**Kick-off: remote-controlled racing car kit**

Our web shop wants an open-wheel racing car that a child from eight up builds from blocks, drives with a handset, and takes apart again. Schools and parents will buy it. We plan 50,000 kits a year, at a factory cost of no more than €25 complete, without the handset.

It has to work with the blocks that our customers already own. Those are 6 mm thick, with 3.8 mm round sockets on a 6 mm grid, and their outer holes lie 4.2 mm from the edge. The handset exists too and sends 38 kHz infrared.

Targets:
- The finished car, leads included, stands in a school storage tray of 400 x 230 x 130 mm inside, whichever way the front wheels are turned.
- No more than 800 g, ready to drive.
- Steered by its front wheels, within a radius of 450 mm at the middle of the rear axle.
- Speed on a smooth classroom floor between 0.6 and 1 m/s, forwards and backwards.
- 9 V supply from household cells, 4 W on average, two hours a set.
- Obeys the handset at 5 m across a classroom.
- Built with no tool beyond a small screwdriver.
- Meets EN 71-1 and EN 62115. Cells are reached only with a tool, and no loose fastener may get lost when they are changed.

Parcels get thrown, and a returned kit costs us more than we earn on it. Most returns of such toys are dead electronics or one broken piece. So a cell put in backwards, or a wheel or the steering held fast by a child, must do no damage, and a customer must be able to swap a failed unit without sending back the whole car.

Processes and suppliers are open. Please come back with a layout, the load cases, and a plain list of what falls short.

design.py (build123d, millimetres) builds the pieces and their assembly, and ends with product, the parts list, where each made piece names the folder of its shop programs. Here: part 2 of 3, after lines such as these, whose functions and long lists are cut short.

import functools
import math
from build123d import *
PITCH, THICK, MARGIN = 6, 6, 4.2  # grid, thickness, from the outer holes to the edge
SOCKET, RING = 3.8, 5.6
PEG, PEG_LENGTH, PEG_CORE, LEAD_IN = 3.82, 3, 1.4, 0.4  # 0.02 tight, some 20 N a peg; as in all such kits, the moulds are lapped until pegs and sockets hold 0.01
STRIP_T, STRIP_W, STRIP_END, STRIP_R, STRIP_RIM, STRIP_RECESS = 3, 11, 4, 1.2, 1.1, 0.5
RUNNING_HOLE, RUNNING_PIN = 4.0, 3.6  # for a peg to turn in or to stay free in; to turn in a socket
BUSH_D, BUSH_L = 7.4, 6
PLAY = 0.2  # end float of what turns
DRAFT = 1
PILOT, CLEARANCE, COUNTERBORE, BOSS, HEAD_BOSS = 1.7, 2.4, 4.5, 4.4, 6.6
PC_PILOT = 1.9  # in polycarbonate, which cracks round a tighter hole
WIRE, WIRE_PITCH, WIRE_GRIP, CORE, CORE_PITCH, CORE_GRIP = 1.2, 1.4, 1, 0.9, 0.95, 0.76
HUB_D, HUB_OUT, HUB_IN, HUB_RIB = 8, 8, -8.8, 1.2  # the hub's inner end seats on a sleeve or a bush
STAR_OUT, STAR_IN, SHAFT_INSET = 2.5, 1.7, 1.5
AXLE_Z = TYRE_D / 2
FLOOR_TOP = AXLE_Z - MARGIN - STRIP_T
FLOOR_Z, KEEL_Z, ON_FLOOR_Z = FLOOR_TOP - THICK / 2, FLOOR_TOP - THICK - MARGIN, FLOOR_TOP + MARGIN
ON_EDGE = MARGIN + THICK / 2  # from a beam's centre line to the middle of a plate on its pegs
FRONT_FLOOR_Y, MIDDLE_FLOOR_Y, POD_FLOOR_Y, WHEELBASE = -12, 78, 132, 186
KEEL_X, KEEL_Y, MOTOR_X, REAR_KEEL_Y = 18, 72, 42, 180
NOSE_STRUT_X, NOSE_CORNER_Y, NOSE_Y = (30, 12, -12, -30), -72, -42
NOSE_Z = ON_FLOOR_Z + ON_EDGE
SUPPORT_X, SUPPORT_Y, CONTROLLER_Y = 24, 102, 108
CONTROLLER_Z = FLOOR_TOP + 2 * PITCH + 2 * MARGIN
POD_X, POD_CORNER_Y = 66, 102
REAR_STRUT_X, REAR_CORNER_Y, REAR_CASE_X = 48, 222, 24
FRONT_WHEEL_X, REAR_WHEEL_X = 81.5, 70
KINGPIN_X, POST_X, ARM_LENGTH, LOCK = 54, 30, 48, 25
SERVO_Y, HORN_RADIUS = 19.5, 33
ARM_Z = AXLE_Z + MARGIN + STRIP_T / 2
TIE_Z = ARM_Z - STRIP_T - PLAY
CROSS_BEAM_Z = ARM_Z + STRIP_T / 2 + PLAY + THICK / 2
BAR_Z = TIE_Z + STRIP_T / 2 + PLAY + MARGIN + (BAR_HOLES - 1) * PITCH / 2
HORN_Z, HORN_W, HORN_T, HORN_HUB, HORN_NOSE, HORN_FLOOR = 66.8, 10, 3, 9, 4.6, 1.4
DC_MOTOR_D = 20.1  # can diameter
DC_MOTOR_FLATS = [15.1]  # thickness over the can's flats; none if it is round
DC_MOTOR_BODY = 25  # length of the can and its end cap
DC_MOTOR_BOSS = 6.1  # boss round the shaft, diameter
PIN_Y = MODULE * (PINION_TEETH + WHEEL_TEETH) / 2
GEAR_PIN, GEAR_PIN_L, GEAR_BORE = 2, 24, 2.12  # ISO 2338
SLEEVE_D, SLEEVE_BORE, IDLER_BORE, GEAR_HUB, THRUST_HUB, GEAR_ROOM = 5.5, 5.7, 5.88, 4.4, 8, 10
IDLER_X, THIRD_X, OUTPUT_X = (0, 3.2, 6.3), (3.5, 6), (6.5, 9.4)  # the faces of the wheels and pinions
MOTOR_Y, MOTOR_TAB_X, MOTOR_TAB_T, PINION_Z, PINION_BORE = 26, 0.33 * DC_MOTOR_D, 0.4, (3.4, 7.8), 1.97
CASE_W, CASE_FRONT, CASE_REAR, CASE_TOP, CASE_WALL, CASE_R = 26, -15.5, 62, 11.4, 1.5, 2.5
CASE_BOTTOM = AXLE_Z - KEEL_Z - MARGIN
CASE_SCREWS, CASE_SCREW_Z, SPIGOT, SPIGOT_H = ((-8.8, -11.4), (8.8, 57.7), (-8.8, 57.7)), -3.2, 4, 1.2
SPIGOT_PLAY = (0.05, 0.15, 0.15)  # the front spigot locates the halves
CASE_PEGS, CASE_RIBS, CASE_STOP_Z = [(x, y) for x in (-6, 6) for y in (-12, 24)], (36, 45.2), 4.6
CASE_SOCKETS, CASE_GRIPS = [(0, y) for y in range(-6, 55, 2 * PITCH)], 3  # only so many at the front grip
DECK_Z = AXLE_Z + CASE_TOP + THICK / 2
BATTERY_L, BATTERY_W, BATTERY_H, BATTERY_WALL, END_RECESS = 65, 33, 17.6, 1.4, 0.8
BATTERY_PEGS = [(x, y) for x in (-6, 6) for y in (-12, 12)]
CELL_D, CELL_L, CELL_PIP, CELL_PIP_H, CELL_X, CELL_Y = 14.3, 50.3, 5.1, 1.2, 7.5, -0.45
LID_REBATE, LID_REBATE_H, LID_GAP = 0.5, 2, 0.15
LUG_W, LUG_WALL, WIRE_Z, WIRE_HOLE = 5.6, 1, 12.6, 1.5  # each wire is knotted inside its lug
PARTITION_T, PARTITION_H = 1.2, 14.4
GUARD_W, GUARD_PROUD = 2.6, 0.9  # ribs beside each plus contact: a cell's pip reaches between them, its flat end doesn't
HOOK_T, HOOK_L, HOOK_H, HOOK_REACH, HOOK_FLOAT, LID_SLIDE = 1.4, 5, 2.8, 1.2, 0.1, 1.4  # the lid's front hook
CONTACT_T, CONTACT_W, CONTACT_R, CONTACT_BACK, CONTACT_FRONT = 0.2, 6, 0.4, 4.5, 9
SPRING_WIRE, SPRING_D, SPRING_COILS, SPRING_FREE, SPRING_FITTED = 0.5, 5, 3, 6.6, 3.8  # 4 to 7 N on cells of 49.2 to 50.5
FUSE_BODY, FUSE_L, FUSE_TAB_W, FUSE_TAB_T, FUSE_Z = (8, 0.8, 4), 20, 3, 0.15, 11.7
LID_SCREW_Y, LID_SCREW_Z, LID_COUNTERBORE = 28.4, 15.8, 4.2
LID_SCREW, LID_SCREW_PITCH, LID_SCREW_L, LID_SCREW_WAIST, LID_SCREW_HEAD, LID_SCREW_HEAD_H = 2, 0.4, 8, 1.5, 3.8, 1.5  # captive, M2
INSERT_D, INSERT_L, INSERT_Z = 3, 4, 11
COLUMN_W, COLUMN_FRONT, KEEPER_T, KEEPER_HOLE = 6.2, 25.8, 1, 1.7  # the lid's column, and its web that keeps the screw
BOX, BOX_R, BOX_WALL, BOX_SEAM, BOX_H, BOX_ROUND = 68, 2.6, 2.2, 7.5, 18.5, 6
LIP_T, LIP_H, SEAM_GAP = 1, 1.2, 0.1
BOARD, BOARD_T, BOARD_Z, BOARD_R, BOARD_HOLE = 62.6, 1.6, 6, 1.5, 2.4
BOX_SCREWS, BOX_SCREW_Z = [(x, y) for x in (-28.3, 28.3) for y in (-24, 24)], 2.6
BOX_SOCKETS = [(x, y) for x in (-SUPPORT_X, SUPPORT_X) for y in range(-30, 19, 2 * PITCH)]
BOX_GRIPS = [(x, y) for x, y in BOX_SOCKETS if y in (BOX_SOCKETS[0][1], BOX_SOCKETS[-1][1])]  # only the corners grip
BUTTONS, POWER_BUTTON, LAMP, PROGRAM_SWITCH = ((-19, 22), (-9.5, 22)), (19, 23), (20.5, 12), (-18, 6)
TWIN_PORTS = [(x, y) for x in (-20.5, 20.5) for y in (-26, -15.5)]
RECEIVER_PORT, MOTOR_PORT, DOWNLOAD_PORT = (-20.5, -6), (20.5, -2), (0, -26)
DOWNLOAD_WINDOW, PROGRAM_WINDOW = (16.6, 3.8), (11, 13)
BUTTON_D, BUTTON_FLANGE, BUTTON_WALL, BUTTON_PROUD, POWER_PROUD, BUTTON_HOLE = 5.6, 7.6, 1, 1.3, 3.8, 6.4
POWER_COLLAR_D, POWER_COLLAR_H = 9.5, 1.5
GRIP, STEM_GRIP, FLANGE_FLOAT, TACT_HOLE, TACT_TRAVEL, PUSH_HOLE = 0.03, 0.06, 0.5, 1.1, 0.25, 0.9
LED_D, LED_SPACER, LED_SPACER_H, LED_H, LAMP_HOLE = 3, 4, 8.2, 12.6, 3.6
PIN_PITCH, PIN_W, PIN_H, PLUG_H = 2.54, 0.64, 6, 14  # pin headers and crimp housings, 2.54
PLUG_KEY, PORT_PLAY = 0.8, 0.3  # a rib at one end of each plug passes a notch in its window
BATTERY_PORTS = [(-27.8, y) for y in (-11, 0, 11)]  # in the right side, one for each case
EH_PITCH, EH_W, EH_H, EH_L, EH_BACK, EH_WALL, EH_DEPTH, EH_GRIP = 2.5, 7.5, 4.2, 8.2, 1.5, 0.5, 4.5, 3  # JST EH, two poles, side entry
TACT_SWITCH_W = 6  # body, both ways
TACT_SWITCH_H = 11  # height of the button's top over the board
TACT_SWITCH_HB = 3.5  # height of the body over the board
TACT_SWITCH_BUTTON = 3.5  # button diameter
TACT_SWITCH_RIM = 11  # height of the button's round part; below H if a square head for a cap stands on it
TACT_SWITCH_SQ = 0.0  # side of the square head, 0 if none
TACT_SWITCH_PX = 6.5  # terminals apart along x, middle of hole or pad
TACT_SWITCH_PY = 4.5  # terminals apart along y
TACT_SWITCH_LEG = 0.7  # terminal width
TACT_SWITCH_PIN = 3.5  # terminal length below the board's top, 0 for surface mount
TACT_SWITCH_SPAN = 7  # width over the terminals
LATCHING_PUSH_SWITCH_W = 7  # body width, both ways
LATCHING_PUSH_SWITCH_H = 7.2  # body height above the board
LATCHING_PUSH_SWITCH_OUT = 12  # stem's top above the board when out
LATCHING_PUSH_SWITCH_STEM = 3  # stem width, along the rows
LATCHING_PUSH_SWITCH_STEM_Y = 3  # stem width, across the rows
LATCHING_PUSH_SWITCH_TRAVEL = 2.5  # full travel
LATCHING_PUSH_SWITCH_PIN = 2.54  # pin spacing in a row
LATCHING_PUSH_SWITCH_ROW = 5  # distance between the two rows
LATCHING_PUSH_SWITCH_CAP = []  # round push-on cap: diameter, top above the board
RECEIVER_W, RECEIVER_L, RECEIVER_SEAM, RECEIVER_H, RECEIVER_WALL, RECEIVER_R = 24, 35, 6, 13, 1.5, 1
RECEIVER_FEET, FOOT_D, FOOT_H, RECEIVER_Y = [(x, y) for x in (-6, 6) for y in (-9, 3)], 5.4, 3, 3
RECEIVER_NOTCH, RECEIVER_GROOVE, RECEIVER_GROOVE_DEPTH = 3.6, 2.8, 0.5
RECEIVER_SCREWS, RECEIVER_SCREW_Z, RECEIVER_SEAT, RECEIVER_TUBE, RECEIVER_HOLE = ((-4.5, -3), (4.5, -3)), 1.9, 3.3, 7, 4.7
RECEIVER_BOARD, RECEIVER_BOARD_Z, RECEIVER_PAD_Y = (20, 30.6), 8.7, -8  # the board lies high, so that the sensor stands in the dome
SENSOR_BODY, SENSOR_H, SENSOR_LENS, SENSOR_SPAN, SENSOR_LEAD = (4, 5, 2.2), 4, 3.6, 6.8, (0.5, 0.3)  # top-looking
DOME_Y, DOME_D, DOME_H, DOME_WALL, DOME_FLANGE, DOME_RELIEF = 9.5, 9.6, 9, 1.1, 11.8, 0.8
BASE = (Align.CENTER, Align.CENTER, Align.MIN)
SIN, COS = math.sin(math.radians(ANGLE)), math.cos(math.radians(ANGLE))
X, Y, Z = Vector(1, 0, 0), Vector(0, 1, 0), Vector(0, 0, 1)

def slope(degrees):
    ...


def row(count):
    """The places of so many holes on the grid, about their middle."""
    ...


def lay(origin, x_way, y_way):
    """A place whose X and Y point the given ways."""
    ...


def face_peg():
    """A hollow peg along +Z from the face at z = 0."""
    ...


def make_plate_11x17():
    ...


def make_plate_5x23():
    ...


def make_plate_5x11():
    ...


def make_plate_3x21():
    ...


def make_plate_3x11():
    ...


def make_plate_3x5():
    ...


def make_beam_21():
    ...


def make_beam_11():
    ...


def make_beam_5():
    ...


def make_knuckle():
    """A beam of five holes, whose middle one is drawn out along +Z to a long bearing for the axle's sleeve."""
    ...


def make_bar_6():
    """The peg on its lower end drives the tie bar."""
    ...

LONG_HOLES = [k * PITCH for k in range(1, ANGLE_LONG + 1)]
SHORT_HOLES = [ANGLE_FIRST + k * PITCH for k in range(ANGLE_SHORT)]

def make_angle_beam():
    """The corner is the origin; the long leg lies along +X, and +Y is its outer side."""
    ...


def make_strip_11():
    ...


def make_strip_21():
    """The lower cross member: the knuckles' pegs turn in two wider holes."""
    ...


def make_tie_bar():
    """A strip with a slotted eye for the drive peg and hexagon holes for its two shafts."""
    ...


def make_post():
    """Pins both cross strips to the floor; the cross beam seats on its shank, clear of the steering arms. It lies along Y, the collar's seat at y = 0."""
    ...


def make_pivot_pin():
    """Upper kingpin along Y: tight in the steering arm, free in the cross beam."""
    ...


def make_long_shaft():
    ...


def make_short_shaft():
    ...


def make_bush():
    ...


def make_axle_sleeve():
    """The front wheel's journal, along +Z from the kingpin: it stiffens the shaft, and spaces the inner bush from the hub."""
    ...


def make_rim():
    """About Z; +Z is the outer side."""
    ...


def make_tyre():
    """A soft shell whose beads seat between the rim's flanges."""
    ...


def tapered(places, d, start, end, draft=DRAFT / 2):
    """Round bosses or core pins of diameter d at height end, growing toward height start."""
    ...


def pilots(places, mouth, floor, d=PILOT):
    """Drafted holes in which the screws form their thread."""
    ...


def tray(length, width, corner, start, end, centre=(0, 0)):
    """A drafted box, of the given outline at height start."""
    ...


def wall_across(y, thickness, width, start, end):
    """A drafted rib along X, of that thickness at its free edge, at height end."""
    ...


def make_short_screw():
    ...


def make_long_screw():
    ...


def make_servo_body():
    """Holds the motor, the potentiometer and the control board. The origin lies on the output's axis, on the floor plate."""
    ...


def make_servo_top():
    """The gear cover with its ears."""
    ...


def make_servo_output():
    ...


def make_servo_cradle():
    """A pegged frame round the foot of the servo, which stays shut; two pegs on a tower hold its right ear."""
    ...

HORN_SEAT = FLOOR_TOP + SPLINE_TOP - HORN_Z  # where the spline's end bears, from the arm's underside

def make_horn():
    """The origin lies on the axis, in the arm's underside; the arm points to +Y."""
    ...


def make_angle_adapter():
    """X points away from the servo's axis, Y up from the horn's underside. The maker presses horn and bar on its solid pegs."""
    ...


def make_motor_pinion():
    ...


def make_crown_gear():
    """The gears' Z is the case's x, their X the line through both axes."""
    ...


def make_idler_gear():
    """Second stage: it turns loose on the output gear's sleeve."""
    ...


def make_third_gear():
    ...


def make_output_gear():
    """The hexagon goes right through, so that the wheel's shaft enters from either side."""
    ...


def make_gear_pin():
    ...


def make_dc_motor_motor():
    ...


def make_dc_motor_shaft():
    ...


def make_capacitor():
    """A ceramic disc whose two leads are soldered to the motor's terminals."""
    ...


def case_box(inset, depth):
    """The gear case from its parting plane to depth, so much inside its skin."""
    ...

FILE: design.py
def case_half(depth):
    """What both halves share: shell, bearing pads, the idler's thrust rib, bulkhead, motor cradle and stop, screw bosses, and half of each seat and of the slot that grips the leads."""
    floor = depth - math.copysign(CASE_WALL / 2, depth)
    inner, pad = CASE_W - CASE_WALL, CASE_W / 2 - GEAR_ROOM - PLAY
    with BuildPart() as part:
        add(case_box(0, depth))
        add(case_box(CASE_WALL, depth), mode=Mode.SUBTRACT)
        for y, width in ((0, THRUST_HUB + 1), (PIN_Y, GEAR_HUB + 1)):
            for side in (-1, 1):
                with BuildSketch():
                    with Locations((side * (GEAR_ROOM + PLAY + pad / 3), y)):
                        Rectangle(2 * pad / 3, width)
                extrude(amount=abs(floor), dir=Z * math.copysign(1, depth), taper=-DRAFT / 2)
        for y in (MOTOR_Y - CASE_WALL / 2 - 0.1, *CASE_RIBS):
            add(wall_across(y, CASE_WALL - 0.2, inner, floor, 0))
        add(wall_across(MOTOR_Y + DC_MOTOR_BODY + CASE_WALL / 2 + 0.05, CASE_WALL - 0.2, inner, floor, math.copysign(CASE_STOP_Z, depth)))
        with Locations(Location((IDLER_X[0] - PLAY - CASE_WALL / 2, (CASE_FRONT + CASE_WALL / 2 - THRUST_HUB / 2) / 2), 90)):
            add(wall_across(0, CASE_WALL - 0.2, -CASE_FRONT - CASE_WALL / 2 - THRUST_HUB / 2, floor, 0))
        add(tapered(CASE_SCREWS, HEAD_BOSS, floor, 0))
        with BuildSketch(Plane.XZ.offset(-MOTOR_Y)):
            Circle(DC_MOTOR_D / 2 + 0.03)
            Rectangle(CASE_W, DC_MOTOR_FLATS[0] + 0.06, mode=Mode.INTERSECT)
        extrude(amount=-DC_MOTOR_BODY, mode=Mode.SUBTRACT)
        for y, d, length in ((0, SLEEVE_BORE, 2 * CASE_W), (PIN_Y, GEAR_PIN, GEAR_PIN_L + PLAY)):
            with Locations((0, y)):
                Cylinder(d / 2, length, rotation=(0, 90, 0), mode=Mode.SUBTRACT)
        with Locations((0, MOTOR_Y)):
            Cylinder(DC_MOTOR_BOSS / 2 + 0.05, 4 * CASE_WALL, rotation=(90, 0, 0), mode=Mode.SUBTRACT)
        with BuildSketch(Plane.XZ.offset(-CASE_REAR)):
            SlotOverall(WIRE_PITCH + WIRE + PLAY, WIRE_GRIP)
        extrude(amount=2 * CASE_WALL, both=True, mode=Mode.SUBTRACT)
    return part.part


def make_gear_case_top():
    with BuildPart() as part:
        add(case_half(CASE_TOP))
        with Locations(*[(x, y, CASE_TOP) for x, y in CASE_PEGS]):
            add(face_peg())
        with Locations(*[(x, y, -SPIGOT_H) for x, y in CASE_SCREWS]):
            Cylinder(SPIGOT / 2, SPIGOT_H, align=BASE)
        chamfer(part.edges().group_by(Axis.Z)[0], LEAD_IN / 2)
        add(pilots(CASE_SCREWS, -SPIGOT_H, CASE_TOP - CASE_WALL), mode=Mode.SUBTRACT)
    return part.part


def make_gear_case_bottom():
    """Its sockets take the pegs of a keel beam."""
    with BuildPart() as part:
        add(case_half(-CASE_BOTTOM))
        for places, bore in ((CASE_SOCKETS[:CASE_GRIPS], SOCKET), (CASE_SOCKETS[CASE_GRIPS:], RUNNING_HOLE)):
            with Locations(*[(x, y, -CASE_BOTTOM) for x, y in places]):
                Cylinder((bore + RING - SOCKET) / 2, PEG_LENGTH, align=BASE)
                Cylinder(bore / 2, PEG_LENGTH, align=BASE, mode=Mode.SUBTRACT)
        for at, play in zip(CASE_SCREWS, SPIGOT_PLAY):
            with Locations(at):
                CounterBoreHole(CLEARANCE / 2, SPIGOT / 2 + play, SPIGOT_H + PLAY, CASE_BOTTOM)
        add(tapered(CASE_SCREWS, COUNTERBORE, -CASE_BOTTOM, CASE_SCREW_Z), mode=Mode.SUBTRACT)
    return part.part


# ---------------------------------------------------------------- battery case
CELL_Z = BATTERY_H / 2
CONTACT_REACH = PARTITION_T / 2 + CONTACT_T
CONTACT_SPAN = CELL_L + SPRING_FITTED  # between the faces of a cell's two contacts
PARTITION_Y = [CELL_Y + way * (CONTACT_SPAN / 2 + CONTACT_REACH) for way in (-1, 1)]
END_WALL_Y, END_WALL_T = BATTERY_L / 2 - END_RECESS - BATTERY_WALL / 2, BATTERY_WALL - 0.2
HOOK_LEG_Y = PARTITION_Y[0] + PARTITION_T / 2 + LID_GAP
PLUS_ENDS = [(CELL_X, PARTITION_Y[0] + PARTITION_T / 2), (-CELL_X, PARTITION_Y[1] - PARTITION_T / 2)]  # the left cell points forward
LUG_Z = WIRE_Z - LUG_W / 2


def oval(inset, length=BATTERY_L):
    """The case's outline along Y, so much inside its skin; z = 0 is the underside."""
    with BuildPart() as part:
        with BuildSketch(Plane.XZ):
            with Locations((0, CELL_Z)):
                SlotOverall(BATTERY_W - 2 * inset, BATTERY_H - 2 * inset)
        extrude(amount=length / 2, both=True)
    return part.part


def rebate(gap):
    """The step in the lid's front edges, which takes the ears of the body's end wall; they are smaller by the gap."""
    with BuildPart() as part:
        add(oval(BATTERY_WALL - LID_REBATE + gap))
        with Locations((0, -BATTERY_L / 2)):
            Box(BATTERY_W, BATTERY_L - 2 * END_WALL_Y + END_WALL_T + 4 * LID_GAP, CELL_Z + LID_REBATE_H - gap, align=BASE, mode=Mode.INTERSECT)
    return part.part


def hook_window():
    """The window in the front partition that takes the lid's hook; it widens down through the floor, whence its core comes."""
    with BuildPart() as part:
        with BuildSketch(Plane.XY.offset(PARTITION_H + HOOK_FLOAT)):
            with Locations((0, PARTITION_Y[0])):
                Rectangle(HOOK_T + 2 * PLAY, PARTITION_T + PLAY)
        extrude(amount=PARTITION_H + 1, dir=-Z, taper=-3 * DRAFT)
    return part.part


def lug_pockets(top=BATTERY_H):
    """The rooms for the wires' knots, open toward the contacts and toward the lid."""
    inner, outer = END_WALL_Y - BATTERY_WALL, BATTERY_L / 2 - LUG_WALL - 0.1
    with BuildPart() as part:
        with BuildSketch(Plane.XY.offset(LUG_Z + LUG_WALL)):
            with Locations(*[(x, (inner + outer) / 2) for x in (-CELL_X, CELL_X)]):
                Rectangle(LUG_W - 2 * LUG_WALL - 0.2, outer - inner)
        extrude(amount=top - LUG_Z - LUG_WALL, taper=-DRAFT)
    return part.part


def make_battery_body():
    with BuildPart() as walls:
        for way in (-1, 1):
            add(wall_across(way * END_WALL_Y, END_WALL_T, BATTERY_W, 0, BATTERY_H))
        for y in PARTITION_Y:
            add(wall_across(y, PARTITION_T - 0.05, BATTERY_W, 0, PARTITION_H + 3 * CONTACT_T))
        with Locations((0, PARTITION_Y[0], PARTITION_H)):
            Box(2 * CELL_X - CONTACT_W - PLAY, PARTITION_T - 0.05, BATTERY_H - PARTITION_H, align=BASE)
        for x, y in PLUS_ENDS:
            for side in (-1, 1):
                add(tray(GUARD_W, 2 * GUARD_PROUD, LEAD_IN, 0, INSERT_Z, (x + side * (CONTACT_W + PLAY + GUARD_W) / 2, y)))
        add(tray(COLUMN_W, END_WALL_Y - COLUMN_FRONT + 0.4, LEAD_IN, 0, INSERT_Z, (0, (END_WALL_Y + COLUMN_FRONT) / 2)))
        with Locations(*[(x, (END_WALL_Y + BATTERY_L / 2) / 2, LUG_Z) for x in (-CELL_X, CELL_X)]):
            Box(LUG_W, BATTERY_L / 2 - END_WALL_Y, BATTERY_H - LUG_Z, align=BASE)
        with BuildPart(mode=Mode.INTERSECT):
            add(oval(BATTERY_WALL / 2))
            split(bisect_by=Plane.XY.offset(CELL_Z), keep=Keep.BOTTOM)
            add(oval(BATTERY_WALL + LID_GAP))
            add(rebate(LID_GAP))
    with BuildPart() as part:
        add(oval(0))
        add(oval(BATTERY_WALL), mode=Mode.SUBTRACT)
        split(bisect_by=Plane.XY.offset(CELL_Z), keep=Keep.BOTTOM)
        add(walls.part)
        with Locations(*[(x, y, PARTITION_H) for x in (-CELL_X, CELL_X) for y in PARTITION_Y]):
            Box(CONTACT_W + PLAY, 2 * PARTITION_T, BATTERY_H, align=BASE, mode=Mode.SUBTRACT)
        with BuildSketch(Plane.XY.offset(INSERT_Z)):
            with Locations((0, LID_SCREW_Y)):
                Rectangle(COLUMN_W + PLAY, 2 * COLUMN_W)
        extrude(amount=BATTERY_H - INSERT_Z, taper=-DRAFT, mode=Mode.SUBTRACT)
        with Locations((0, LID_SCREW_Y, INSERT_Z)):
            Hole(INSERT_D / 2, INSERT_L)
        add(tapered([(0, LID_SCREW_Y)], CLEARANCE, INSERT_Z, BATTERY_WALL), mode=Mode.SUBTRACT)
        add(hook_window(), mode=Mode.SUBTRACT)
        add(lug_pockets(), mode=Mode.SUBTRACT)
        with BuildSketch(Plane.XZ.offset(-BATTERY_L / 2)):
            with Locations((CELL_X, WIRE_Z), (-CELL_X, WIRE_Z)):
                Circle(WIRE_HOLE / 2)
        extrude(amount=2 * LUG_WALL, mode=Mode.SUBTRACT)
        with Locations(*[Pos(x, y) * Rot(X=180) for x, y in BATTERY_PEGS]):
            add(face_peg())
    return part.part


def make_battery_lid():
    """It fits over the body's end walls and slides forward until its hook lies under the front partition's bridge; one screw holds the rear.

    The screw's thread is run once through the web under its head; undone, it lies in the column and stays with the lid.
    """
    leg, low, top = HOOK_LEG_Y, PARTITION_H - HOOK_H, BATTERY_H - BATTERY_WALL / 2
    rear, web = END_WALL_Y + END_WALL_T / 2, LID_SCREW_Z - KEEPER_T
    with BuildPart() as hook:
        with BuildSketch(Plane.YZ):
            Polygon((leg - HOOK_REACH, low), (leg + HOOK_L / 2, low), (leg + HOOK_L, top), (leg, top), (leg, PARTITION_H), (leg - HOOK_REACH, PARTITION_H), align=None)
        extrude(amount=HOOK_T, both=True)
        with Locations(Rot(Z=90)):
            add(wall_across(0, HOOK_T, BATTERY_L, top, low), mode=Mode.INTERSECT)
    with BuildPart() as part:
        add(oval(0))
        add(oval(BATTERY_WALL), mode=Mode.SUBTRACT)
        split(bisect_by=Plane.XY.offset(CELL_Z), keep=Keep.TOP)
        add(rebate(0), mode=Mode.SUBTRACT)
        add(hook.part)
        add(tray(COLUMN_W, rear - COLUMN_FRONT, LEAD_IN, top, INSERT_Z, (0, (rear + COLUMN_FRONT) / 2)))
        with Locations((0, LID_SCREW_Y, web)):
            Cylinder((COLUMN_W - PLAY) / 2, top - web, align=BASE)
        with Locations((0, LID_SCREW_Y, BATTERY_H)):
            CounterBoreHole(KEEPER_HOLE / 2, LID_COUNTERBORE / 2, BATTERY_H - LID_SCREW_Z, BATTERY_H)
        add(tapered([(0, LID_SCREW_Y)], CLEARANCE, INSERT_Z, web), mode=Mode.SUBTRACT)
    return part.part


def make_lid_screw():
    """Its waist is as long as the lid's column, so that only the thread stands in the insert."""
    with BuildPart() as part:
        with Locations((0, 0, -LID_SCREW_L)):
            Cylinder(LID_SCREW / 2, LID_SCREW_L - LID_SCREW_Z + INSERT_Z, align=BASE)
            Cylinder(LID_SCREW_WAIST / 2, LID_SCREW_L, align=BASE)
        Cylinder(LID_SCREW_HEAD / 2, LID_SCREW_HEAD_H, align=BASE)
        fillet(part.edges().sort_by(Axis.Z)[-1], LEAD_IN)
        with Locations((0, 0, LID_SCREW_HEAD_H)):
            for turn in (0, 90):
                Box(LID_SCREW, 0.5, 1.6, rotation=(0, 0, turn), mode=Mode.SUBTRACT)
    return part.part


def make_insert():
    with BuildPart() as part:
        with Locations((0, 0, -INSERT_L)):
            Cylinder(INSERT_D / 2, INSERT_L, align=BASE)
        Hole(LID_SCREW / 2)
    return part.part


def make_battery_spring():
    with BuildPart() as part:
        Cylinder(SPRING_D / 2, SPRING_FITTED, align=BASE)
        Hole(SPRING_D / 2 - SPRING_WIRE)
    return part.part


def make_case_fuse():
    """A strap along X that links a case's two front contacts; its tabs lie on them at y = 0."""
    behind = (Align.CENTER, Align.MAX, Align.CENTER)
    with BuildPart() as part:
        Box(*FUSE_BODY, align=behind)
        Box(FUSE_L, FUSE_TAB_T, FUSE_TAB_W, align=behind)
    return part.part


# The contact from its solder end on: (flat, bend to the left); it clips over a partition.
CONTACT_PATH = [(CONTACT_BACK, 90), (PARTITION_T - 2 * CONTACT_R, 90), (CONTACT_FRONT, 0)]
CLIP_PRELOAD = 3  # degrees bent further than it sits: the clip grips by 0.25


def make_contact():
    """The origin lies on the partition's top; the cell lies toward -X."""
    at, way = Vector((PARTITION_T + CONTACT_T) / 2, -CONTACT_R - CONTACT_BACK), Vector(0, 1)
    sides = {1: [], -1: []}
    for flat, bend in CONTACT_PATH:
        left = way.rotate(Axis.Z, 90)
        end = at + way * flat
        centre = end + left * math.copysign(CONTACT_R + CONTACT_T / 2, bend)
        for side, runs in sides.items():
            start, stop = at + left * side * CONTACT_T / 2, end + left * side * CONTACT_T / 2
            runs.append([start, stop] + [centre + (stop - centre).rotate(Axis.Z, bend * k / 2) for k in (1, 2) if bend])
        at, way = centre + (end - centre).rotate(Axis.Z, bend), way.rotate(Axis.Z, bend)
    with BuildPart() as part:
        with BuildSketch(Plane.XZ):
            with BuildLine():
                for run in sides[1] + sides[-1]:
                    Line(*run[:2])
                    if len(run) > 2:
                        ThreePointArc(*run[1:])
                Line(sides[1][0][0], sides[-1][0][0])
                Line(sides[1][-1][-1], sides[-1][-1][-1])
            make_face()
        extrude(amount=CONTACT_W / 2, both=True)
    return part.part


def make_cell():
    with BuildPart() as part:
        Cylinder(CELL_D / 2, CELL_L - CELL_PIP_H, align=BASE)
        chamfer(part.edges().filter_by(GeomType.CIRCLE), LEAD_IN)
        Cylinder(CELL_PIP / 2, CELL_L, align=BASE)
    return part.part


# ---------------------------------------------------------------- controller
BOARD_TOP = BOARD_Z + BOARD_T
BOX_CEILING = BOX_H - BOX_WALL


def side_notches():
    """The room of the battery sockets in the right wall; it narrows upward, so that the mould's halves shut at 3 degrees."""
    height = BOARD_TOP + EH_H + PLAY - BOX_SEAM
    with BuildPart() as part:
        with BuildSketch(Plane.XY.offset(BOX_SEAM)):
            with Locations(*[(BOX_WALL / 2 - BOX / 2, y) for _, y in BATTERY_PORTS]):
                Rectangle(2 * BOX_WALL, EH_W + 2 * PLAY + 2 * height * slope(3 * DRAFT))
        extrude(amount=height, taper=3 * DRAFT)
    return part.part


def port_window(pins, rows):
    """For so many rows of plugs along X, each with the notch for its key toward -X."""
    with BuildSketch() as window:
        RectangleRounded(pins * PIN_PITCH + 2 * PORT_PLAY, rows * PIN_PITCH + 2 * PORT_PLAY, PORT_PLAY)
        with Locations((-pins * PIN_PITCH / 2 - PORT_PLAY, 0)):
            with GridLocations(0, PIN_PITCH, 1, rows):
                Rectangle(2 * PLUG_KEY, PLUG_KEY + 2 * PORT_PLAY)
    return window.sketch


def port(at):
    """The place of a three-pin port: ground and key point outward."""
    return Location(at, 0 if at[0] < 0 else 180)


def make_controller_base():
    room = BOX - 2 * BOX_WALL
    with BuildPart() as part:
        add(tray(BOX, BOX, BOX_R, BOX_SEAM, 0))
        with BuildSketch(Plane.XY.offset(BOX_SEAM)):
            RectangleRounded(room + 2 * LIP_T, room + 2 * LIP_T, BOX_R - BOX_WALL + LIP_T)
        extrude(amount=LIP_H)
        add(tray(room, room, BOX_R - BOX_WALL, BOX_SEAM + LIP_H, BOX_WALL), mode=Mode.SUBTRACT)
        add(tapered(BOX_SCREWS, HEAD_BOSS + 1, BOX_WALL / 2, BOARD_Z - 1.5))
        add(tapered(BOX_SCREWS, BOSS + 0.4, BOX_WALL / 2, BOARD_Z))
        for at in BOX_SOCKETS:
            with Locations(at):
                Cylinder(RING / 2 + 0.1, PEG_LENGTH + PLAY, align=BASE)
                Cylinder((SOCKET if at in BOX_GRIPS else RUNNING_HOLE) / 2, PEG_LENGTH + PLAY, align=BASE, mode=Mode.SUBTRACT)
        with Locations(*[Pos(x, y) * Rot(X=180) for x, y in BOX_SCREWS]):
            CounterBoreHole(CLEARANCE / 2, COUNTERBORE / 2, BOX_SCREW_Z, BOX_SEAM)
        add(side_notches(), mode=Mode.SUBTRACT)
    return part.part


def hood(inset):
    """The controller's cover, solid, so much inside its skin."""
    with BuildPart() as part:
        with BuildSketch(Plane.XY.offset(BOX_SEAM + SEAM_GAP)):
            Rectangle(BOX - 2 * inset, BOX - 2 * inset)
        extrude(amount=BOX_H - inset - BOX_SEAM - SEAM_GAP, taper=DRAFT)
        fillet(part.edges().group_by(Axis.Z)[-1].filter_by(Axis.Y), BOX_ROUND - inset)
        ends = part.faces().sort_by(Axis.Y)
        fillet([e for face in (ends[0], ends[-1]) for e in face.edges().sort_by(Axis.Z)[1:]], BOX_R - inset)
    return part.part


def make_controller_cover():
    step = BOX - 2 * (BOX_WALL - LIP_T - SEAM_GAP / 2)
    with BuildPart() as part:
        add(hood(0))
        add(hood(BOX_WALL), mode=Mode.SUBTRACT)
        with BuildSketch(Plane.XY.offset(BOX_SEAM)):
            RectangleRounded(step, step, BOX_R - BOX_WALL + LIP_T)
        extrude(amount=LIP_H + 2 * SEAM_GAP, mode=Mode.SUBTRACT)
        add(tapered(BOX_SCREWS, BOSS, BOX_CEILING + 0.3, BOARD_TOP))
        add(pilots(BOX_SCREWS, BOARD_TOP, BOX_CEILING - 1, PC_PILOT), mode=Mode.SUBTRACT)
        add(tapered([POWER_BUTTON], POWER_COLLAR_D, BOX_H, BOX_H + POWER_COLLAR_H))
        add(tapered([POWER_BUTTON], BUTTON_HOLE, BOX_CEILING, BOX_H + POWER_COLLAR_H), mode=Mode.SUBTRACT)
        add(side_notches(), mode=Mode.SUBTRACT)
        with BuildSketch(Plane.XY.offset(BOX_H)):
            for places, pins, rows in (([port(at) for at in TWIN_PORTS], 3, 2), ([port(RECEIVER_PORT)], 3, 1), ([Location(MOTOR_PORT, 90)], 2, 2)):
                with Locations(*places):
                    add(port_window(pins, rows))
            for at, size in ((DOWNLOAD_PORT, DOWNLOAD_WINDOW), (PROGRAM_SWITCH, PROGRAM_WINDOW)):
                with Locations(at):
                    RectangleRounded(*size, 0.5)
            with Locations(*BUTTONS):
                Circle(BUTTON_HOLE / 2)
            with Locations(LAMP):
                Circle(LAMP_HOLE / 2)
        extrude(amount=-BOX_WALL - 0.5, mode=Mode.SUBTRACT)
    return part.part


def board(size, holes, d=BOARD_HOLE):
    with BuildPart() as part:
        with BuildSketch():
            RectangleRounded(*size, BOARD_R)
        extrude(amount=BOARD_T)
        with Locations(*holes):
            Hole(d / 2)
    return part.part


def make_main_board():
    with BuildPart() as part:
        add(board((BOARD, BOARD), BOX_SCREWS))
        with Locations(*BUTTONS):
            with GridLocations(TACT_SWITCH_PY, TACT_SWITCH_PX, 2, 2):
                Hole(TACT_HOLE / 2)
        with Locations(POWER_BUTTON):
            with GridLocations(LATCHING_PUSH_SWITCH_PIN, LATCHING_PUSH_SWITCH_ROW, 3, 2):
                Hole(PUSH_HOLE / 2)
    return part.part


def make_button():
    """Pressed on the plunger of a tactile switch; its flange keeps it under the cover. z = 0 is the board's top."""
    flange = BOX_CEILING - BOARD_TOP - BUTTON_WALL - FLANGE_FLOAT
    with BuildPart() as part:
        with Locations((0, 0, flange)):
            Cylinder(BUTTON_FLANGE / 2, BUTTON_WALL, align=BASE)
        add(tapered([(0, 0)], BUTTON_D, flange + BUTTON_WALL, BOX_H + BUTTON_PROUD - BOARD_TOP))
        fillet(part.edges().sort_by(Axis.Z)[-1], LEAD_IN)
        Cylinder((TACT_SWITCH_BUTTON - GRIP) / 2, TACT_SWITCH_H, align=BASE, mode=Mode.SUBTRACT)
    return part.part


def make_power_button():
    """Pressed on the stem of the latching switch. z = 0 is the board's top."""
    with BuildPart() as part:
        add(tapered([(0, 0)], BUTTON_D, LATCHING_PUSH_SWITCH_H + LATCHING_PUSH_SWITCH_TRAVEL + PLAY, BOX_H + POWER_PROUD - BOARD_TOP))
        fillet(part.edges().sort_by(Axis.Z)[-1], LEAD_IN)
        Box(LATCHING_PUSH_SWITCH_STEM - STEM_GRIP, LATCHING_PUSH_SWITCH_STEM_Y - STEM_GRIP, LATCHING_PUSH_SWITCH_OUT, align=BASE, mode=Mode.SUBTRACT)
    return part.part


def make_tact_switch_body():
    side, pin = TACT_SWITCH_W / 2, TACT_SWITCH_PX / 2
    leg = [(side - 0.3, 1), (side - 0.3, 1.3), (side + 0.7, 1.3), (side + 0.7, 0.3), (TACT_SWITCH_SPAN / 2, 0.3), (TACT_SWITCH_SPAN / 2, 0), (side + 0.4, 0), (side + 0.4, 1)]
    if TACT_SWITCH_PIN:  # kinked, so that it holds in the board until it is soldered
        leg = [(side - 0.3, 1), (side - 0.3, 1.3), (pin + 0.15, 1.3), (pin + 0.15, 0), (TACT_SWITCH_SPAN / 2, -1), (pin + 0.15, -2), (pin + 0.1, -TACT_SWITCH_PIN),
               (pin - 0.1, -TACT_SWITCH_PIN), (pin - 0.15, -2), (TACT_SWITCH_SPAN / 2 - 0.3, -1), (pin - 0.15, 0), (pin - 0.15, 1)]
    with BuildPart() as body:
        with Locations((0, 0, (TACT_SWITCH_HB - 0.4) / 2)):
            Box(TACT_SWITCH_W, TACT_SWITCH_W, TACT_SWITCH_HB - 0.4)
        with Locations((0, 0, TACT_SWITCH_HB - 0.2)):
            Box(TACT_SWITCH_W - 0.3, TACT_SWITCH_W - 0.3, 0.4)  # the steel cover
        with Locations(*[(s * 0.38 * TACT_SWITCH_W, t * 0.38 * TACT_SWITCH_W, TACT_SWITCH_HB + 0.1) for s in (-1, 1) for t in (-1, 1)]):
            Cylinder(0.07 * TACT_SWITCH_W, 0.2)  # the pegs that rivet it on
        with Locations((0, 0, TACT_SWITCH_HB)):
            Cylinder(TACT_SWITCH_BUTTON / 2 + 0.1, 2.6, mode=Mode.SUBTRACT)
        for y in (-TACT_SWITCH_PY / 2, TACT_SWITCH_PY / 2):
            with BuildSketch(Plane.XZ.offset(y)):
                with BuildLine():
                    Polyline(*leg, close=True)
                make_face()
                mirror(about=Plane.YZ)
            extrude(amount=TACT_SWITCH_LEG / 2, both=True)
    return body.part


def make_tact_switch_button():
    with BuildPart() as button:
        with Locations((0, 0, TACT_SWITCH_HB - 0.8)):
            Cylinder(TACT_SWITCH_BUTTON / 2, TACT_SWITCH_RIM - TACT_SWITCH_HB + 0.8, align=(Align.CENTER, Align.CENTER, Align.MIN))
        chamfer(button.faces().sort_by(Axis.Z)[-1].edges(), 0.15)
        if TACT_SWITCH_SQ:
            with Locations((0, 0, (TACT_SWITCH_RIM + TACT_SWITCH_H) / 2)):
                Box(TACT_SWITCH_SQ, TACT_SWITCH_SQ, TACT_SWITCH_H - TACT_SWITCH_RIM)  # a cap presses onto it
    return button.part


def make_latching_push_switch_body():
    with BuildPart() as body:
        with Locations((0, 0, LATCHING_PUSH_SWITCH_H / 2)):
            Box(LATCHING_PUSH_SWITCH_W, LATCHING_PUSH_SWITCH_W, LATCHING_PUSH_SWITCH_H)
        chamfer(body.faces().sort_by(Axis.Z)[-1].edges(), 0.3)
        with Locations(*[(0, s * LATCHING_PUSH_SWITCH_W / 2, LATCHING_PUSH_SWITCH_H * 0.4) for s in (-1, 1)]):
            Box(LATCHING_PUSH_SWITCH_W * 0.4, 0.4, 1.4, mode=Mode.SUBTRACT)  # windows where the housing snaps on its base
        with Locations((0, 0, LATCHING_PUSH_SWITCH_H)):
            Box(LATCHING_PUSH_SWITCH_STEM + 0.2, LATCHING_PUSH_SWITCH_STEM_Y + 0.2, 3, mode=Mode.SUBTRACT)
        with Locations((0, 0, LATCHING_PUSH_SWITCH_H - 0.7)):  # room for the stem's foot, which the lip above holds in
            Box(LATCHING_PUSH_SWITCH_STEM + 1.2, LATCHING_PUSH_SWITCH_STEM_Y + 1.2, LATCHING_PUSH_SWITCH_TRAVEL + 1.2, align=(Align.CENTER, Align.CENTER, Align.MAX), mode=Mode.SUBTRACT)
        with GridLocations(LATCHING_PUSH_SWITCH_PIN, LATCHING_PUSH_SWITCH_ROW, 3, 2):
            with Locations((0, 0, -1.25)):
                Box(0.6, 0.3, 4.5)
    return body.part


def make_latching_push_switch_stem():
    with BuildPart() as stem:
        with Locations((0, 0, LATCHING_PUSH_SWITCH_H - 1.75)):
            Box(LATCHING_PUSH_SWITCH_STEM + 1, LATCHING_PUSH_SWITCH_STEM_Y + 1, 1, align=(Align.CENTER, Align.CENTER, Align.MIN))  # foot, held under the lip
            Box(LATCHING_PUSH_SWITCH_STEM, LATCHING_PUSH_SWITCH_STEM_Y, LATCHING_PUSH_SWITCH_OUT - LATCHING_PUSH_SWITCH_H + 1.75, align=(Align.CENTER, Align.CENTER, Align.MIN))
        chamfer(stem.faces().sort_by(Axis.Z)[-1].edges(), 0.3)
        for d, top in LATCHING_PUSH_SWITCH_CAP:
            with Locations((0, 0, LATCHING_PUSH_SWITCH_H + LATCHING_PUSH_SWITCH_TRAVEL + 0.2)):
                Cylinder(d / 2, top - LATCHING_PUSH_SWITCH_H - LATCHING_PUSH_SWITCH_TRAVEL - 0.2, align=(Align.CENTER, Align.CENTER, Align.MIN))
            fillet(stem.edges().sort_by(Axis.Z)[-1], 0.5)
    return stem.part


def make_lamp():
    with BuildPart() as part:
        Cylinder(LED_SPACER / 2, LED_SPACER_H, align=BASE)
        Cylinder(LED_D / 2, LED_H - LED_D / 2, align=BASE)
        with Locations((0, 0, LED_H - LED_D / 2)):
            Sphere(LED_D / 2)
    return part.part


def header(pins, rows):
    """A pin header on the board at z = 0, its rows along X; the tails in the board are left off."""
    with BuildPart() as part:
        Box(pins * PIN_PITCH, rows * PIN_PITCH, PIN_PITCH, align=BASE)
        with GridLocations(PIN_PITCH, PIN_PITCH, pins, rows):
            Box(PIN_W, PIN_W, PIN_PITCH + PIN_H, align=BASE)
    return part.part


def plug(pins):
    """A crimp housing along X, as it stands on its header; the key points to -X."""
    with BuildPart() as part:
        with Locations((0, 0, PIN_PITCH)):
            Box(pins * PIN_PITCH, PIN_PITCH - 0.04, PLUG_H, align=BASE)
            with Locations((-pins * PIN_PITCH / 2, 0)):
                Box(2 * PLUG_KEY, PLUG_KEY, PLUG_H, align=BASE)
            with GridLocations(PIN_PITCH, 0, pins, 1):
                Box(PIN_W - GRIP, PIN_W - GRIP, PIN_H + 1, align=BASE, mode=Mode.SUBTRACT)
    return part.part


def make_twin_header():
    return header(3, 2)


def make_receiver_header():
    return header(3, 1)


def make_motor_header():
    return header(2, 2)


def make_motor_plug():
    return plug(2)


def make_signal_plug():
    return plug(3)


def make_battery_socket():
    """JST EH header, its mouth toward +Z; the slot in one wall keys the plug."""
    with BuildPart() as part:
        Box(EH_W, EH_H, EH_L, align=BASE)
        with Locations((0, 0, EH_L)):
            Box(EH_W - 2 * EH_WALL, EH_H - 2 * EH_WALL, 2 * EH_DEPTH, mode=Mode.SUBTRACT)
        with Locations((0, EH_H / 2, EH_L)):
            Box(EH_PITCH, EH_H / 2, EH_DEPTH, mode=Mode.SUBTRACT)
    return part.part


def make_battery_plug():
    with BuildPart() as part:
        with Locations((0, 0, EH_L - EH_DEPTH)):
            Box(EH_W - 2 * EH_WALL + GRIP, EH_H - 2 * EH_WALL + GRIP, EH_DEPTH + EH_GRIP, align=BASE)
        with Locations((0, EH_H / 4, EH_L - EH_DEPTH / 2 + PLAY)):
            Box(EH_PITCH - PLAY, EH_H / 2, EH_DEPTH / 2 + EH_GRIP - PLAY, align=BASE)
        with Locations((0, 0, EH_L + EH_GRIP - 1)):
            Box(EH_W, EH_H, 1, align=BASE)
    return part.part

# ---------------------------------------------------------------- receiver
RECEIVER_BOARD_TOP = RECEIVER_BOARD_Z + BOARD_T
RECEIVER_LEAD_Z = RECEIVER_SEAM - CORE_GRIP / 2


def receiver_box(inset, end):
    return tray(RECEIVER_W - 2 * inset, RECEIVER_L - 2 * inset, max(RECEIVER_R - inset, 0.5), RECEIVER_SEAM, end + math.copysign(inset, RECEIVER_SEAM - end))


def make_receiver_base():
    """Two tubes carry the board and take the cover's bosses. The cover's rim squeezes the lead in the notch of the lower end."""
    with BuildPart() as part:
        add(receiver_box(0, 0))
        add(receiver_box(RECEIVER_WALL, 0), mode=Mode.SUBTRACT)
        add(tapered(RECEIVER_SCREWS, RECEIVER_TUBE, RECEIVER_WALL / 2, RECEIVER_BOARD_Z))
        add(tapered(RECEIVER_SCREWS, RECEIVER_HOLE, RECEIVER_BOARD_Z, RECEIVER_SEAT), mode=Mode.SUBTRACT)
        add(tapered(RECEIVER_FEET, FOOT_D, 0, -FOOT_H))
        with Locations(*[Pos(x, y, -FOOT_H) * Rot(X=180) for x, y in RECEIVER_FEET]):
            add(face_peg())
        add(tapered(RECEIVER_FEET, PEG_CORE, -FOOT_H - PEG_LENGTH, 0), mode=Mode.SUBTRACT)
        with Locations(*[Pos(x, y) * Rot(X=180) for x, y in RECEIVER_SCREWS]):
            CounterBoreHole(CLEARANCE / 2, COUNTERBORE / 2, RECEIVER_SCREW_Z, RECEIVER_SEAM)
        add(tray(RECEIVER_NOTCH, 3 * RECEIVER_WALL, PLAY, RECEIVER_SEAM, RECEIVER_SEAM - CORE_GRIP, (0, -RECEIVER_L / 2)), mode=Mode.SUBTRACT)
        add(tray(RECEIVER_GROOVE, 2 * PITCH, PLAY, 0, RECEIVER_GROOVE_DEPTH, (0, -RECEIVER_L / 2)), mode=Mode.SUBTRACT)
    return part.part


def make_receiver_cover():
    """Its bosses pass through the board, which lies against their shoulders."""
    roof = RECEIVER_H - RECEIVER_WALL / 2
    with BuildPart() as part:
        add(receiver_box(0, RECEIVER_H))
        fillet(part.edges().group_by(Axis.Z)[-1], RECEIVER_R / 2)
        add(receiver_box(RECEIVER_WALL, RECEIVER_H), mode=Mode.SUBTRACT)
        add(tapered(RECEIVER_SCREWS, BOSS, roof, RECEIVER_SEAT + PLAY))
        chamfer(part.edges().group_by(Axis.Z)[0], LEAD_IN)
        add(tapered(RECEIVER_SCREWS, HEAD_BOSS, roof, RECEIVER_BOARD_TOP))
        add(pilots(RECEIVER_SCREWS, RECEIVER_SEAT + PLAY, RECEIVER_H - RECEIVER_WALL + 0.4), mode=Mode.SUBTRACT)
        with Locations((0, DOME_Y, RECEIVER_H)):
            Hole(DOME_D / 2 + 0.2, RECEIVER_WALL + 0.5)
    return part.part


def make_dome():
    """It stands on the board at z = 0, over the infrared sensor, and its flange lies under the cover."""
    flange = RECEIVER_H - RECEIVER_WALL - RECEIVER_BOARD_TOP - 0.05
    centre = flange + RECEIVER_WALL + DOME_H - DOME_D / 2
    outer, inner, lean = DOME_D / 2, DOME_D / 2 - DOME_WALL, (centre - flange) * slope(DRAFT)
    with BuildPart() as part:
        with BuildSketch(Plane.XZ):
            with BuildLine():
                Polyline((inner, centre), (inner + lean, DOME_RELIEF), (inner + lean + DOME_RELIEF, 0), (DOME_FLANGE / 2, 0), (DOME_FLANGE / 2, flange), (outer + lean, flange), (outer, centre))
                for r in (outer, inner):
                    RadiusArc((r, centre), (0, centre + r), -r)
                Line((0, centre + inner), (0, centre + outer))
            make_face()
        revolve(axis=Axis.Z)
    return part.part


def make_infrared_sensor():
    """On the board at z = 0; it looks along +Z."""
    with BuildPart() as part:
        Box(*SENSOR_BODY, align=BASE)
        with Locations((0, 0, SENSOR_H - SENSOR_LENS / 2)):
            Sphere(SENSOR_LENS / 2)
        with GridLocations(0, PIN_PITCH, 1, 2):
            Box(SENSOR_SPAN, *SENSOR_LEAD, align=BASE)
    return part.part


def make_receiver_board():
    return board(RECEIVER_BOARD, RECEIVER_SCREWS, RECEIVER_HOLE)


# ---------------------------------------------------------------- places
SIDES = (1, -1)  # left, right
FLIP = Rot(X=180)
NOSE_STRUTS = [lay((x, NOSE_CORNER_Y, ON_FLOOR_Z), Y, Z) for x in NOSE_STRUT_X]
POD_BEAMS = [lay((s * POD_X, POD_CORNER_Y, NOSE_Z + k * 2 * PITCH), Y, s * X) for k in (0, 1) for s in SIDES]
REAR_STRUTS = [lay((s * REAR_STRUT_X, REAR_CORNER_Y, DECK_Z + ON_EDGE), -Y, -Z) for s in SIDES]
UP_SLOPE, WING_FACE = Vector(0, COS, SIN), Vector(0, -SIN, COS)
FRONT_WING = lay(Vector(0, NOSE_CORNER_Y, ON_FLOOR_Z) - UP_SLOPE * SHORT_HOLES[2] + WING_FACE * ON_EDGE, X, UP_SLOPE)
REAR_WING = lay(Vector(0, REAR_CORNER_Y, DECK_Z + ON_EDGE) + UP_SLOPE * SHORT_HOLES[-1] + WING_FACE * ON_EDGE, X, UP_SLOPE)
POD_FACES = [Vector(s * COS, -SIN, 0) for s in SIDES]
POD_LEGS = [Vector(-s * SIN, -COS, 0) for s in SIDES]
POD_FRONTS = [lay(Vector(s * POD_X, POD_CORNER_Y, NOSE_Z + PITCH) + leg * SHORT_HOLES[2] + face * ON_EDGE, leg, -Z) for s, leg, face in zip(SIDES, POD_LEGS, POD_FACES)]
SERVO = Pos(0, SERVO_Y, FLOOR_TOP)
HORN = Pos(0, SERVO_Y, HORN_Z)
GEARBOXES = [Pos(s * MOTOR_X, WHEELBASE, AXLE_Z) for s in SIDES]
OUTPUT_AXES = [at * lay((0, 0, 0), Y, Z) for at in GEARBOXES]
PIN_AXES = [at * lay((0, PIN_Y, 0), Y, Z) for at in GEARBOXES]
MOTORS = [at * lay((0, MOTOR_Y, 0), X, Z) for at in GEARBOXES]
WHEELS = [lay((s * x, y, AXLE_Z), s * Y, Z) for x, y in ((FRONT_WHEEL_X, 0), (REAR_WHEEL_X, WHEELBASE)) for s in SIDES]
SHAFT_END = HUB_OUT - SHAFT_INSET  # along the wheel's axis
KNUCKLES = [lay((s * KINGPIN_X, 0, AXLE_Z), -s * Y, -Z) for s in SIDES]
BATTERIES = [Pos(0, NOSE_Y, NOSE_Z + THICK / 2)] + [Pos(s * REAR_CASE_X, WHEELBASE, DECK_Z + THICK / 2) for s in SIDES]
CELL_SEATS = [at * Pos(s * CELL_X, CELL_Y + s * CONTACT_SPAN / 2, CELL_Z) * Rot(X=90 * s) for at in BATTERIES for s in SIDES]  # on the minus contacts
CONTROLLER = Pos(0, CONTROLLER_Y, CONTROLLER_Z)
ON_BOARD, UNDER_BOARD = CONTROLLER * Pos(Z=BOARD_TOP), CONTROLLER * Pos(Z=BOARD_Z)
BATTERY_PLUGS = [ON_BOARD * lay((x + EH_BACK, y, EH_H / 2), -Y, Z) for x, y in BATTERY_PORTS]
MOTOR_HEADER, SERVO_HEADER, RECEIVER_PLUG = ON_BOARD * Location(MOTOR_PORT, 90), ON_BOARD * port(TWIN_PORTS[0]), ON_BOARD * port(RECEIVER_PORT)
MOTOR_PLUGS, SERVO_PLUG = [MOTOR_HEADER * Pos(Y=-s * PIN_PITCH / 2) for s in SIDES], SERVO_HEADER * Pos(Y=-PIN_PITCH / 2)
RECEIVER = REAR_WING * Pos(0, RECEIVER_Y, THICK / 2 + FOOT_H)

if __name__ == "__main__":
    plate_11x17, plate_5x23, plate_5x11, plate_3x11, plate_3x5 = make_plate_11x17(), make_plate_5x23(), make_plate_5x11(), make_plate_3x11(), make_plate_3x5()
    beam_21, beam_5, angle_beam, strip_11 = make_beam_21(), make_beam_5(), make_angle_beam(), make_strip_11()
    post, pivot_pin, long_shaft, short_shaft, bush = make_post(), make_pivot_pin(), make_long_shaft(), make_short_shaft(), make_bush()
    rim, tyre, short_screw, long_screw = make_rim(), make_tyre(), make_short_screw(), make_long_screw()
    case_top, case_bottom, motor, motor_shaft, capacitor = make_gear_case_top(), make_gear_case_bottom(), make_dc_motor_motor(), make_dc_motor_shaft(), make_capacitor()
    pinion, crown, idler, third, output, gear_pin = make_motor_pinion(), make_crown_gear(), make_idler_gear(), make_third_gear(), make_output_gear(), make_gear_pin()
    battery_body, battery_lid, contact, cell = make_battery_body(), make_battery_lid(), make_contact(), make_cell()
    button, tactile, plunger = make_button(), make_tact_switch_body(), make_tact_switch_button()
    knuckle, axle_sleeve, battery_spring, case_fuse, insert, lid_screw = make_knuckle(), make_axle_sleeve(), make_battery_spring(), make_case_fuse(), make_insert(), make_lid_screw()
    battery_socket, battery_plug, motor_plug, signal_plug = make_battery_socket(), make_battery_plug(), make_motor_plug(), make_signal_plug()

    assembly = Compound(children=[
        lay((0, FRONT_FLOOR_Y, FLOOR_Z), -Y, -X) * plate_11x17,  # Plate 11x17-1
        lay((0, WHEELBASE, DECK_Z), X, -Y) * plate_11x17,  # Plate 11x17-2
        lay((0, POD_FLOOR_Y, FLOOR_Z), X, -Y) * plate_5x23,  # Plate 5x23-1
        FRONT_WING * plate_5x23,  # Plate 5x23-2
        *[lay((s * KEEL_X, MIDDLE_FLOOR_Y, FLOOR_Z), -Y, X) * plate_5x11 for s in SIDES],  # Plate 5x11
        lay((0, NOSE_Y, NOSE_Z), X, Y) * plate_5x11,  # Plate 5x11-3
        REAR_WING * Rot(Y=180) * make_plate_3x21(),  # Plate 3x21-1
        *[lay((s * SUPPORT_X, SUPPORT_Y, ON_FLOOR_Z + PITCH), -Y, -Z) * plate_3x11 for s in SIDES],  # Plate 3x11
        *[at * plate_3x5 for at in POD_FRONTS],  # Blue plate 3x5
        *[lay((s * (POD_X + ON_EDGE), POD_CORNER_Y + LONG_HOLES[2], NOSE_Z + PITCH), -Y, -Z) * plate_3x5 for s in SIDES],  # Amber plate 3x5
        *[lay((s * x, y, KEEL_Z), Y, Z) * beam_21 for x, y in ((KEEL_X, KEEL_Y), (MOTOR_X, REAR_KEEL_Y)) for s in SIDES],  # Beam 21
        lay((0, 0, CROSS_BEAM_Z), X, -Y) * beam_21,  # Beam 21-5
        lay((0, NOSE_CORNER_Y + LONG_HOLES[0], NOSE_Z), X, Y) * make_beam_11(),  # Beam 11-1
        *[at * knuckle for at in KNUCKLES],  # Knuckle
        lay((0, 0, ON_FLOOR_Z + 2 * STRIP_T), X, Z) * beam_5,  # Beam 5-1
        *[lay((s * POD_X, POD_FLOOR_Y, ON_FLOOR_Z), Y, Z) * beam_5 for s in SIDES],  # Beam 5
        *[at * angle_beam for at in NOSE_STRUTS + POD_BEAMS + REAR_STRUTS],  # Angle beam
        Pos(0, 0, FLOOR_TOP + STRIP_T / 2) * make_strip_21(),  # Strip 21-1
        *[lay((s * KINGPIN_X, ARM_LENGTH - row(11)[-1], ARM_Z), Y, -X) * strip_11 for s in SIDES],  # Strip 11
        Pos(0, 0, FLOOR_TOP + 1.5 * STRIP_T) * strip_11,  # Strip 11-3
        *[REAR_WING * lay((s * REAR_STRUT_X, PITCH + MARGIN + STRIP_T / 2, 0), X, Z) * strip_11 for s in SIDES],  # Strip 11
        Pos(0, ARM_LENGTH, TIE_Z) * make_tie_bar(),  # Tie bar-1
        *[lay((s * POST_X, 0, FLOOR_TOP + 2 * STRIP_T), X, Z) * post for s in SIDES],  # Post
        *[lay((s * KINGPIN_X, 0, ARM_Z - STRIP_T / 2), X, Z) * pivot_pin for s in SIDES],  # Pivot pin
        *[at * lay((0, 0, SHAFT_END), X, -Z) * long_shaft for at in WHEELS],  # Long shaft
        *[lay((s * KINGPIN_X, ARM_LENGTH, TIE_Z - STRIP_T / 2 - 1), X, Z) * short_shaft for s in SIDES],  # Short shaft
        *[at * axle_sleeve for at in KNUCKLES],  # Axle sleeve
        *[at * Pos(Z=-THICK / 2 - PLAY - BUSH_L / 2) * bush for at in KNUCKLES],  # Bush
        *[Pos(s * KINGPIN_X, ARM_LENGTH, ARM_Z + STRIP_T / 2 + BUSH_L / 2) * bush for s in SIDES],  # Bush
        *[lay((s * (MOTOR_X + CASE_W / 2 + PLAY + BUSH_L / 2), WHEELBASE, AXLE_Z), Y, Z) * bush for s in SIDES],  # Bush
        *[at * rim for at in WHEELS],  # Rim
        *[at * tyre for at in WHEELS],  # Tyre
        SERVO * make_servo_cradle(),  # Servo cradle-1
        SERVO * make_servo_body(),  # Servo body-1
        SERVO * make_servo_top(),  # Servo top-1
        SERVO * make_servo_output(),  # Servo output-1
        HORN * make_horn(),  # Horn-1
        HORN * lay((0, 0, 0), Y, Z) * make_angle_adapter(),  # Angle adapter-1
        lay((0, SERVO_Y + HORN_RADIUS, BAR_Z), -Z, X) * make_bar_6(),  # Bar 6-1
        *[at * case_top for at in GEARBOXES],  # Gear case top
        *[at * case_bottom for at in GEARBOXES],  # Gear case bottom
        *[at * motor for at in MOTORS],  # Motor
        *[at * motor_shaft for at in MOTORS],  # Motor shaft
        *[at * capacitor for at in MOTORS],  # Capacitor
        *[at * pinion for at in MOTORS],  # Motor pinion
        *[at * crown for at in PIN_AXES],  # Crown gear
        *[at * idler for at in OUTPUT_AXES],  # Idler gear
        *[at * third for at in PIN_AXES],  # Third gear
        *[at * output for at in OUTPUT_AXES],  # Output gear
        *[at * Pos(Z=-GEAR_PIN_L / 2) * gear_pin for at in PIN_AXES],  # Gear pin
        *[at * battery_body for at in BATTERIES[:2]],  # Grey battery body
        BATTERIES[2] * battery_body,  # White battery body-1
        *[at * battery_lid for at in BATTERIES[:2]],  # White battery lid
        BATTERIES[2] * battery_lid,  # Grey battery lid-1
        *[at * Pos(s * CELL_X, y, PARTITION_H) * Rot(Z=turn) * contact for at in BATTERIES for y, turn in zip(PARTITION_Y, (-90, 90)) for s in SIDES],  # Battery contact
        *[at * battery_spring for at in CELL_SEATS],  # Battery spring
        *[at * Pos(Z=SPRING_FITTED) * cell for at in CELL_SEATS],  # Cell
        *[at * Pos(0, PARTITION_Y[0] - CONTACT_REACH, FUSE_Z) * case_fuse for at in BATTERIES],  # Case fuse
        *[at * Pos(0, LID_SCREW_Y, INSERT_Z) * insert for at in BATTERIES],  # Insert
        *[at * Pos(0, LID_SCREW_Y, LID_SCREW_Z) * lid_screw for at in BATTERIES],  # Lid screw
        CONTROLLER * make_controller_base(),  # Controller base-1
        CONTROLLER * make_controller_cover(),  # Controller cover-1
        UNDER_BOARD * make_main_board(),  # Main board-1
        *[ON_BOARD * Pos(at) * Rot(Z=90) * tactile for at in BUTTONS],  # Tactile switch
        *[ON_BOARD * Pos(at) * Rot(Z=90) * plunger for at in BUTTONS],  # Switch plunger
        *[ON_BOARD * Pos(at) * button for at in BUTTONS],  # Button
        ON_BOARD * Pos(POWER_BUTTON) * make_latching_push_switch_body(),  # Power switch-1
        ON_BOARD * Pos(POWER_BUTTON) * make_latching_push_switch_stem(),  # Switch stem-1
        ON_BOARD * Pos(POWER_BUTTON) * make_power_button(),  # Power button-1
        ON_BOARD * Pos(LAMP) * make_lamp(),  # Lamp-1
        *[at * battery_socket for at in BATTERY_PLUGS],  # Battery socket
        MOTOR_HEADER * make_motor_header(),  # Motor header-1
        SERVO_HEADER * make_twin_header(),  # Twin header-1
        RECEIVER_PLUG * make_receiver_header(),  # Receiver header-1
        *[at * battery_plug for at in BATTERY_PLUGS],  # Battery plug
        *[at * motor_plug for at in MOTOR_PLUGS],  # Motor plug
        *[at * signal_plug for at in (SERVO_PLUG, RECEIVER_PLUG)],  # Signal plug
        RECEIVER * make_receiver_base(),  # Receiver base-1
        RECEIVER * make_receiver_cover(),  # Receiver cover-1
        RECEIVER * Pos(Z=RECEIVER_BOARD_Z) * make_receiver_board(),  # Receiver board-1
        RECEIVER * Pos(0, DOME_Y, RECEIVER_BOARD_TOP) * make_infrared_sensor(),  # Infrared sensor-1
        RECEIVER * Pos(0, DOME_Y, RECEIVER_BOARD_TOP) * make_dome(),  # Dome-1
        HORN * Pos(Z=HORN_SEAT + HORN_FLOOR) * short_screw,  # Short screw-1
        *[at * Pos(x, y, CASE_SCREW_Z) * FLIP * short_screw for at in GEARBOXES for x, y in CASE_SCREWS],  # Short screw
        *[CONTROLLER * Pos(x, y, BOX_SCREW_Z) * FLIP * long_screw for x, y in BOX_SCREWS],  # Long screw
        *[RECEIVER * Pos(x, y, RECEIVER_SCREW_Z) * FLIP * long_screw for x, y in RECEIVER_SCREWS],  # Long screw
    ])

    def copies(piece, *numbers):
        return [f"{piece}-{n}" for n in numbers]

    def moulded(folder, colour, material="ABS"):
        return {"folder": folder, "material": material, "finish": f"{colour} plastic"}

    def bought(name, material, finish, grams, **more):
        return {"bought": name, "material": material, "finish": finish, "grams": grams, **more}

    def pegged(first, *others):
        return [[first, other, "press"] for other in others]

    def put(names, way=Z, travel=12):
        return {"put": [names] if isinstance(names, str) else names, "from": Vector(way), "travel": travel}

    def hinge(name, on, moves, at, axis, **more):
        return {"name": name, "type": "hinge", "on": on, "moves": moves, "at": Vector(at), "axis": axis, **more}
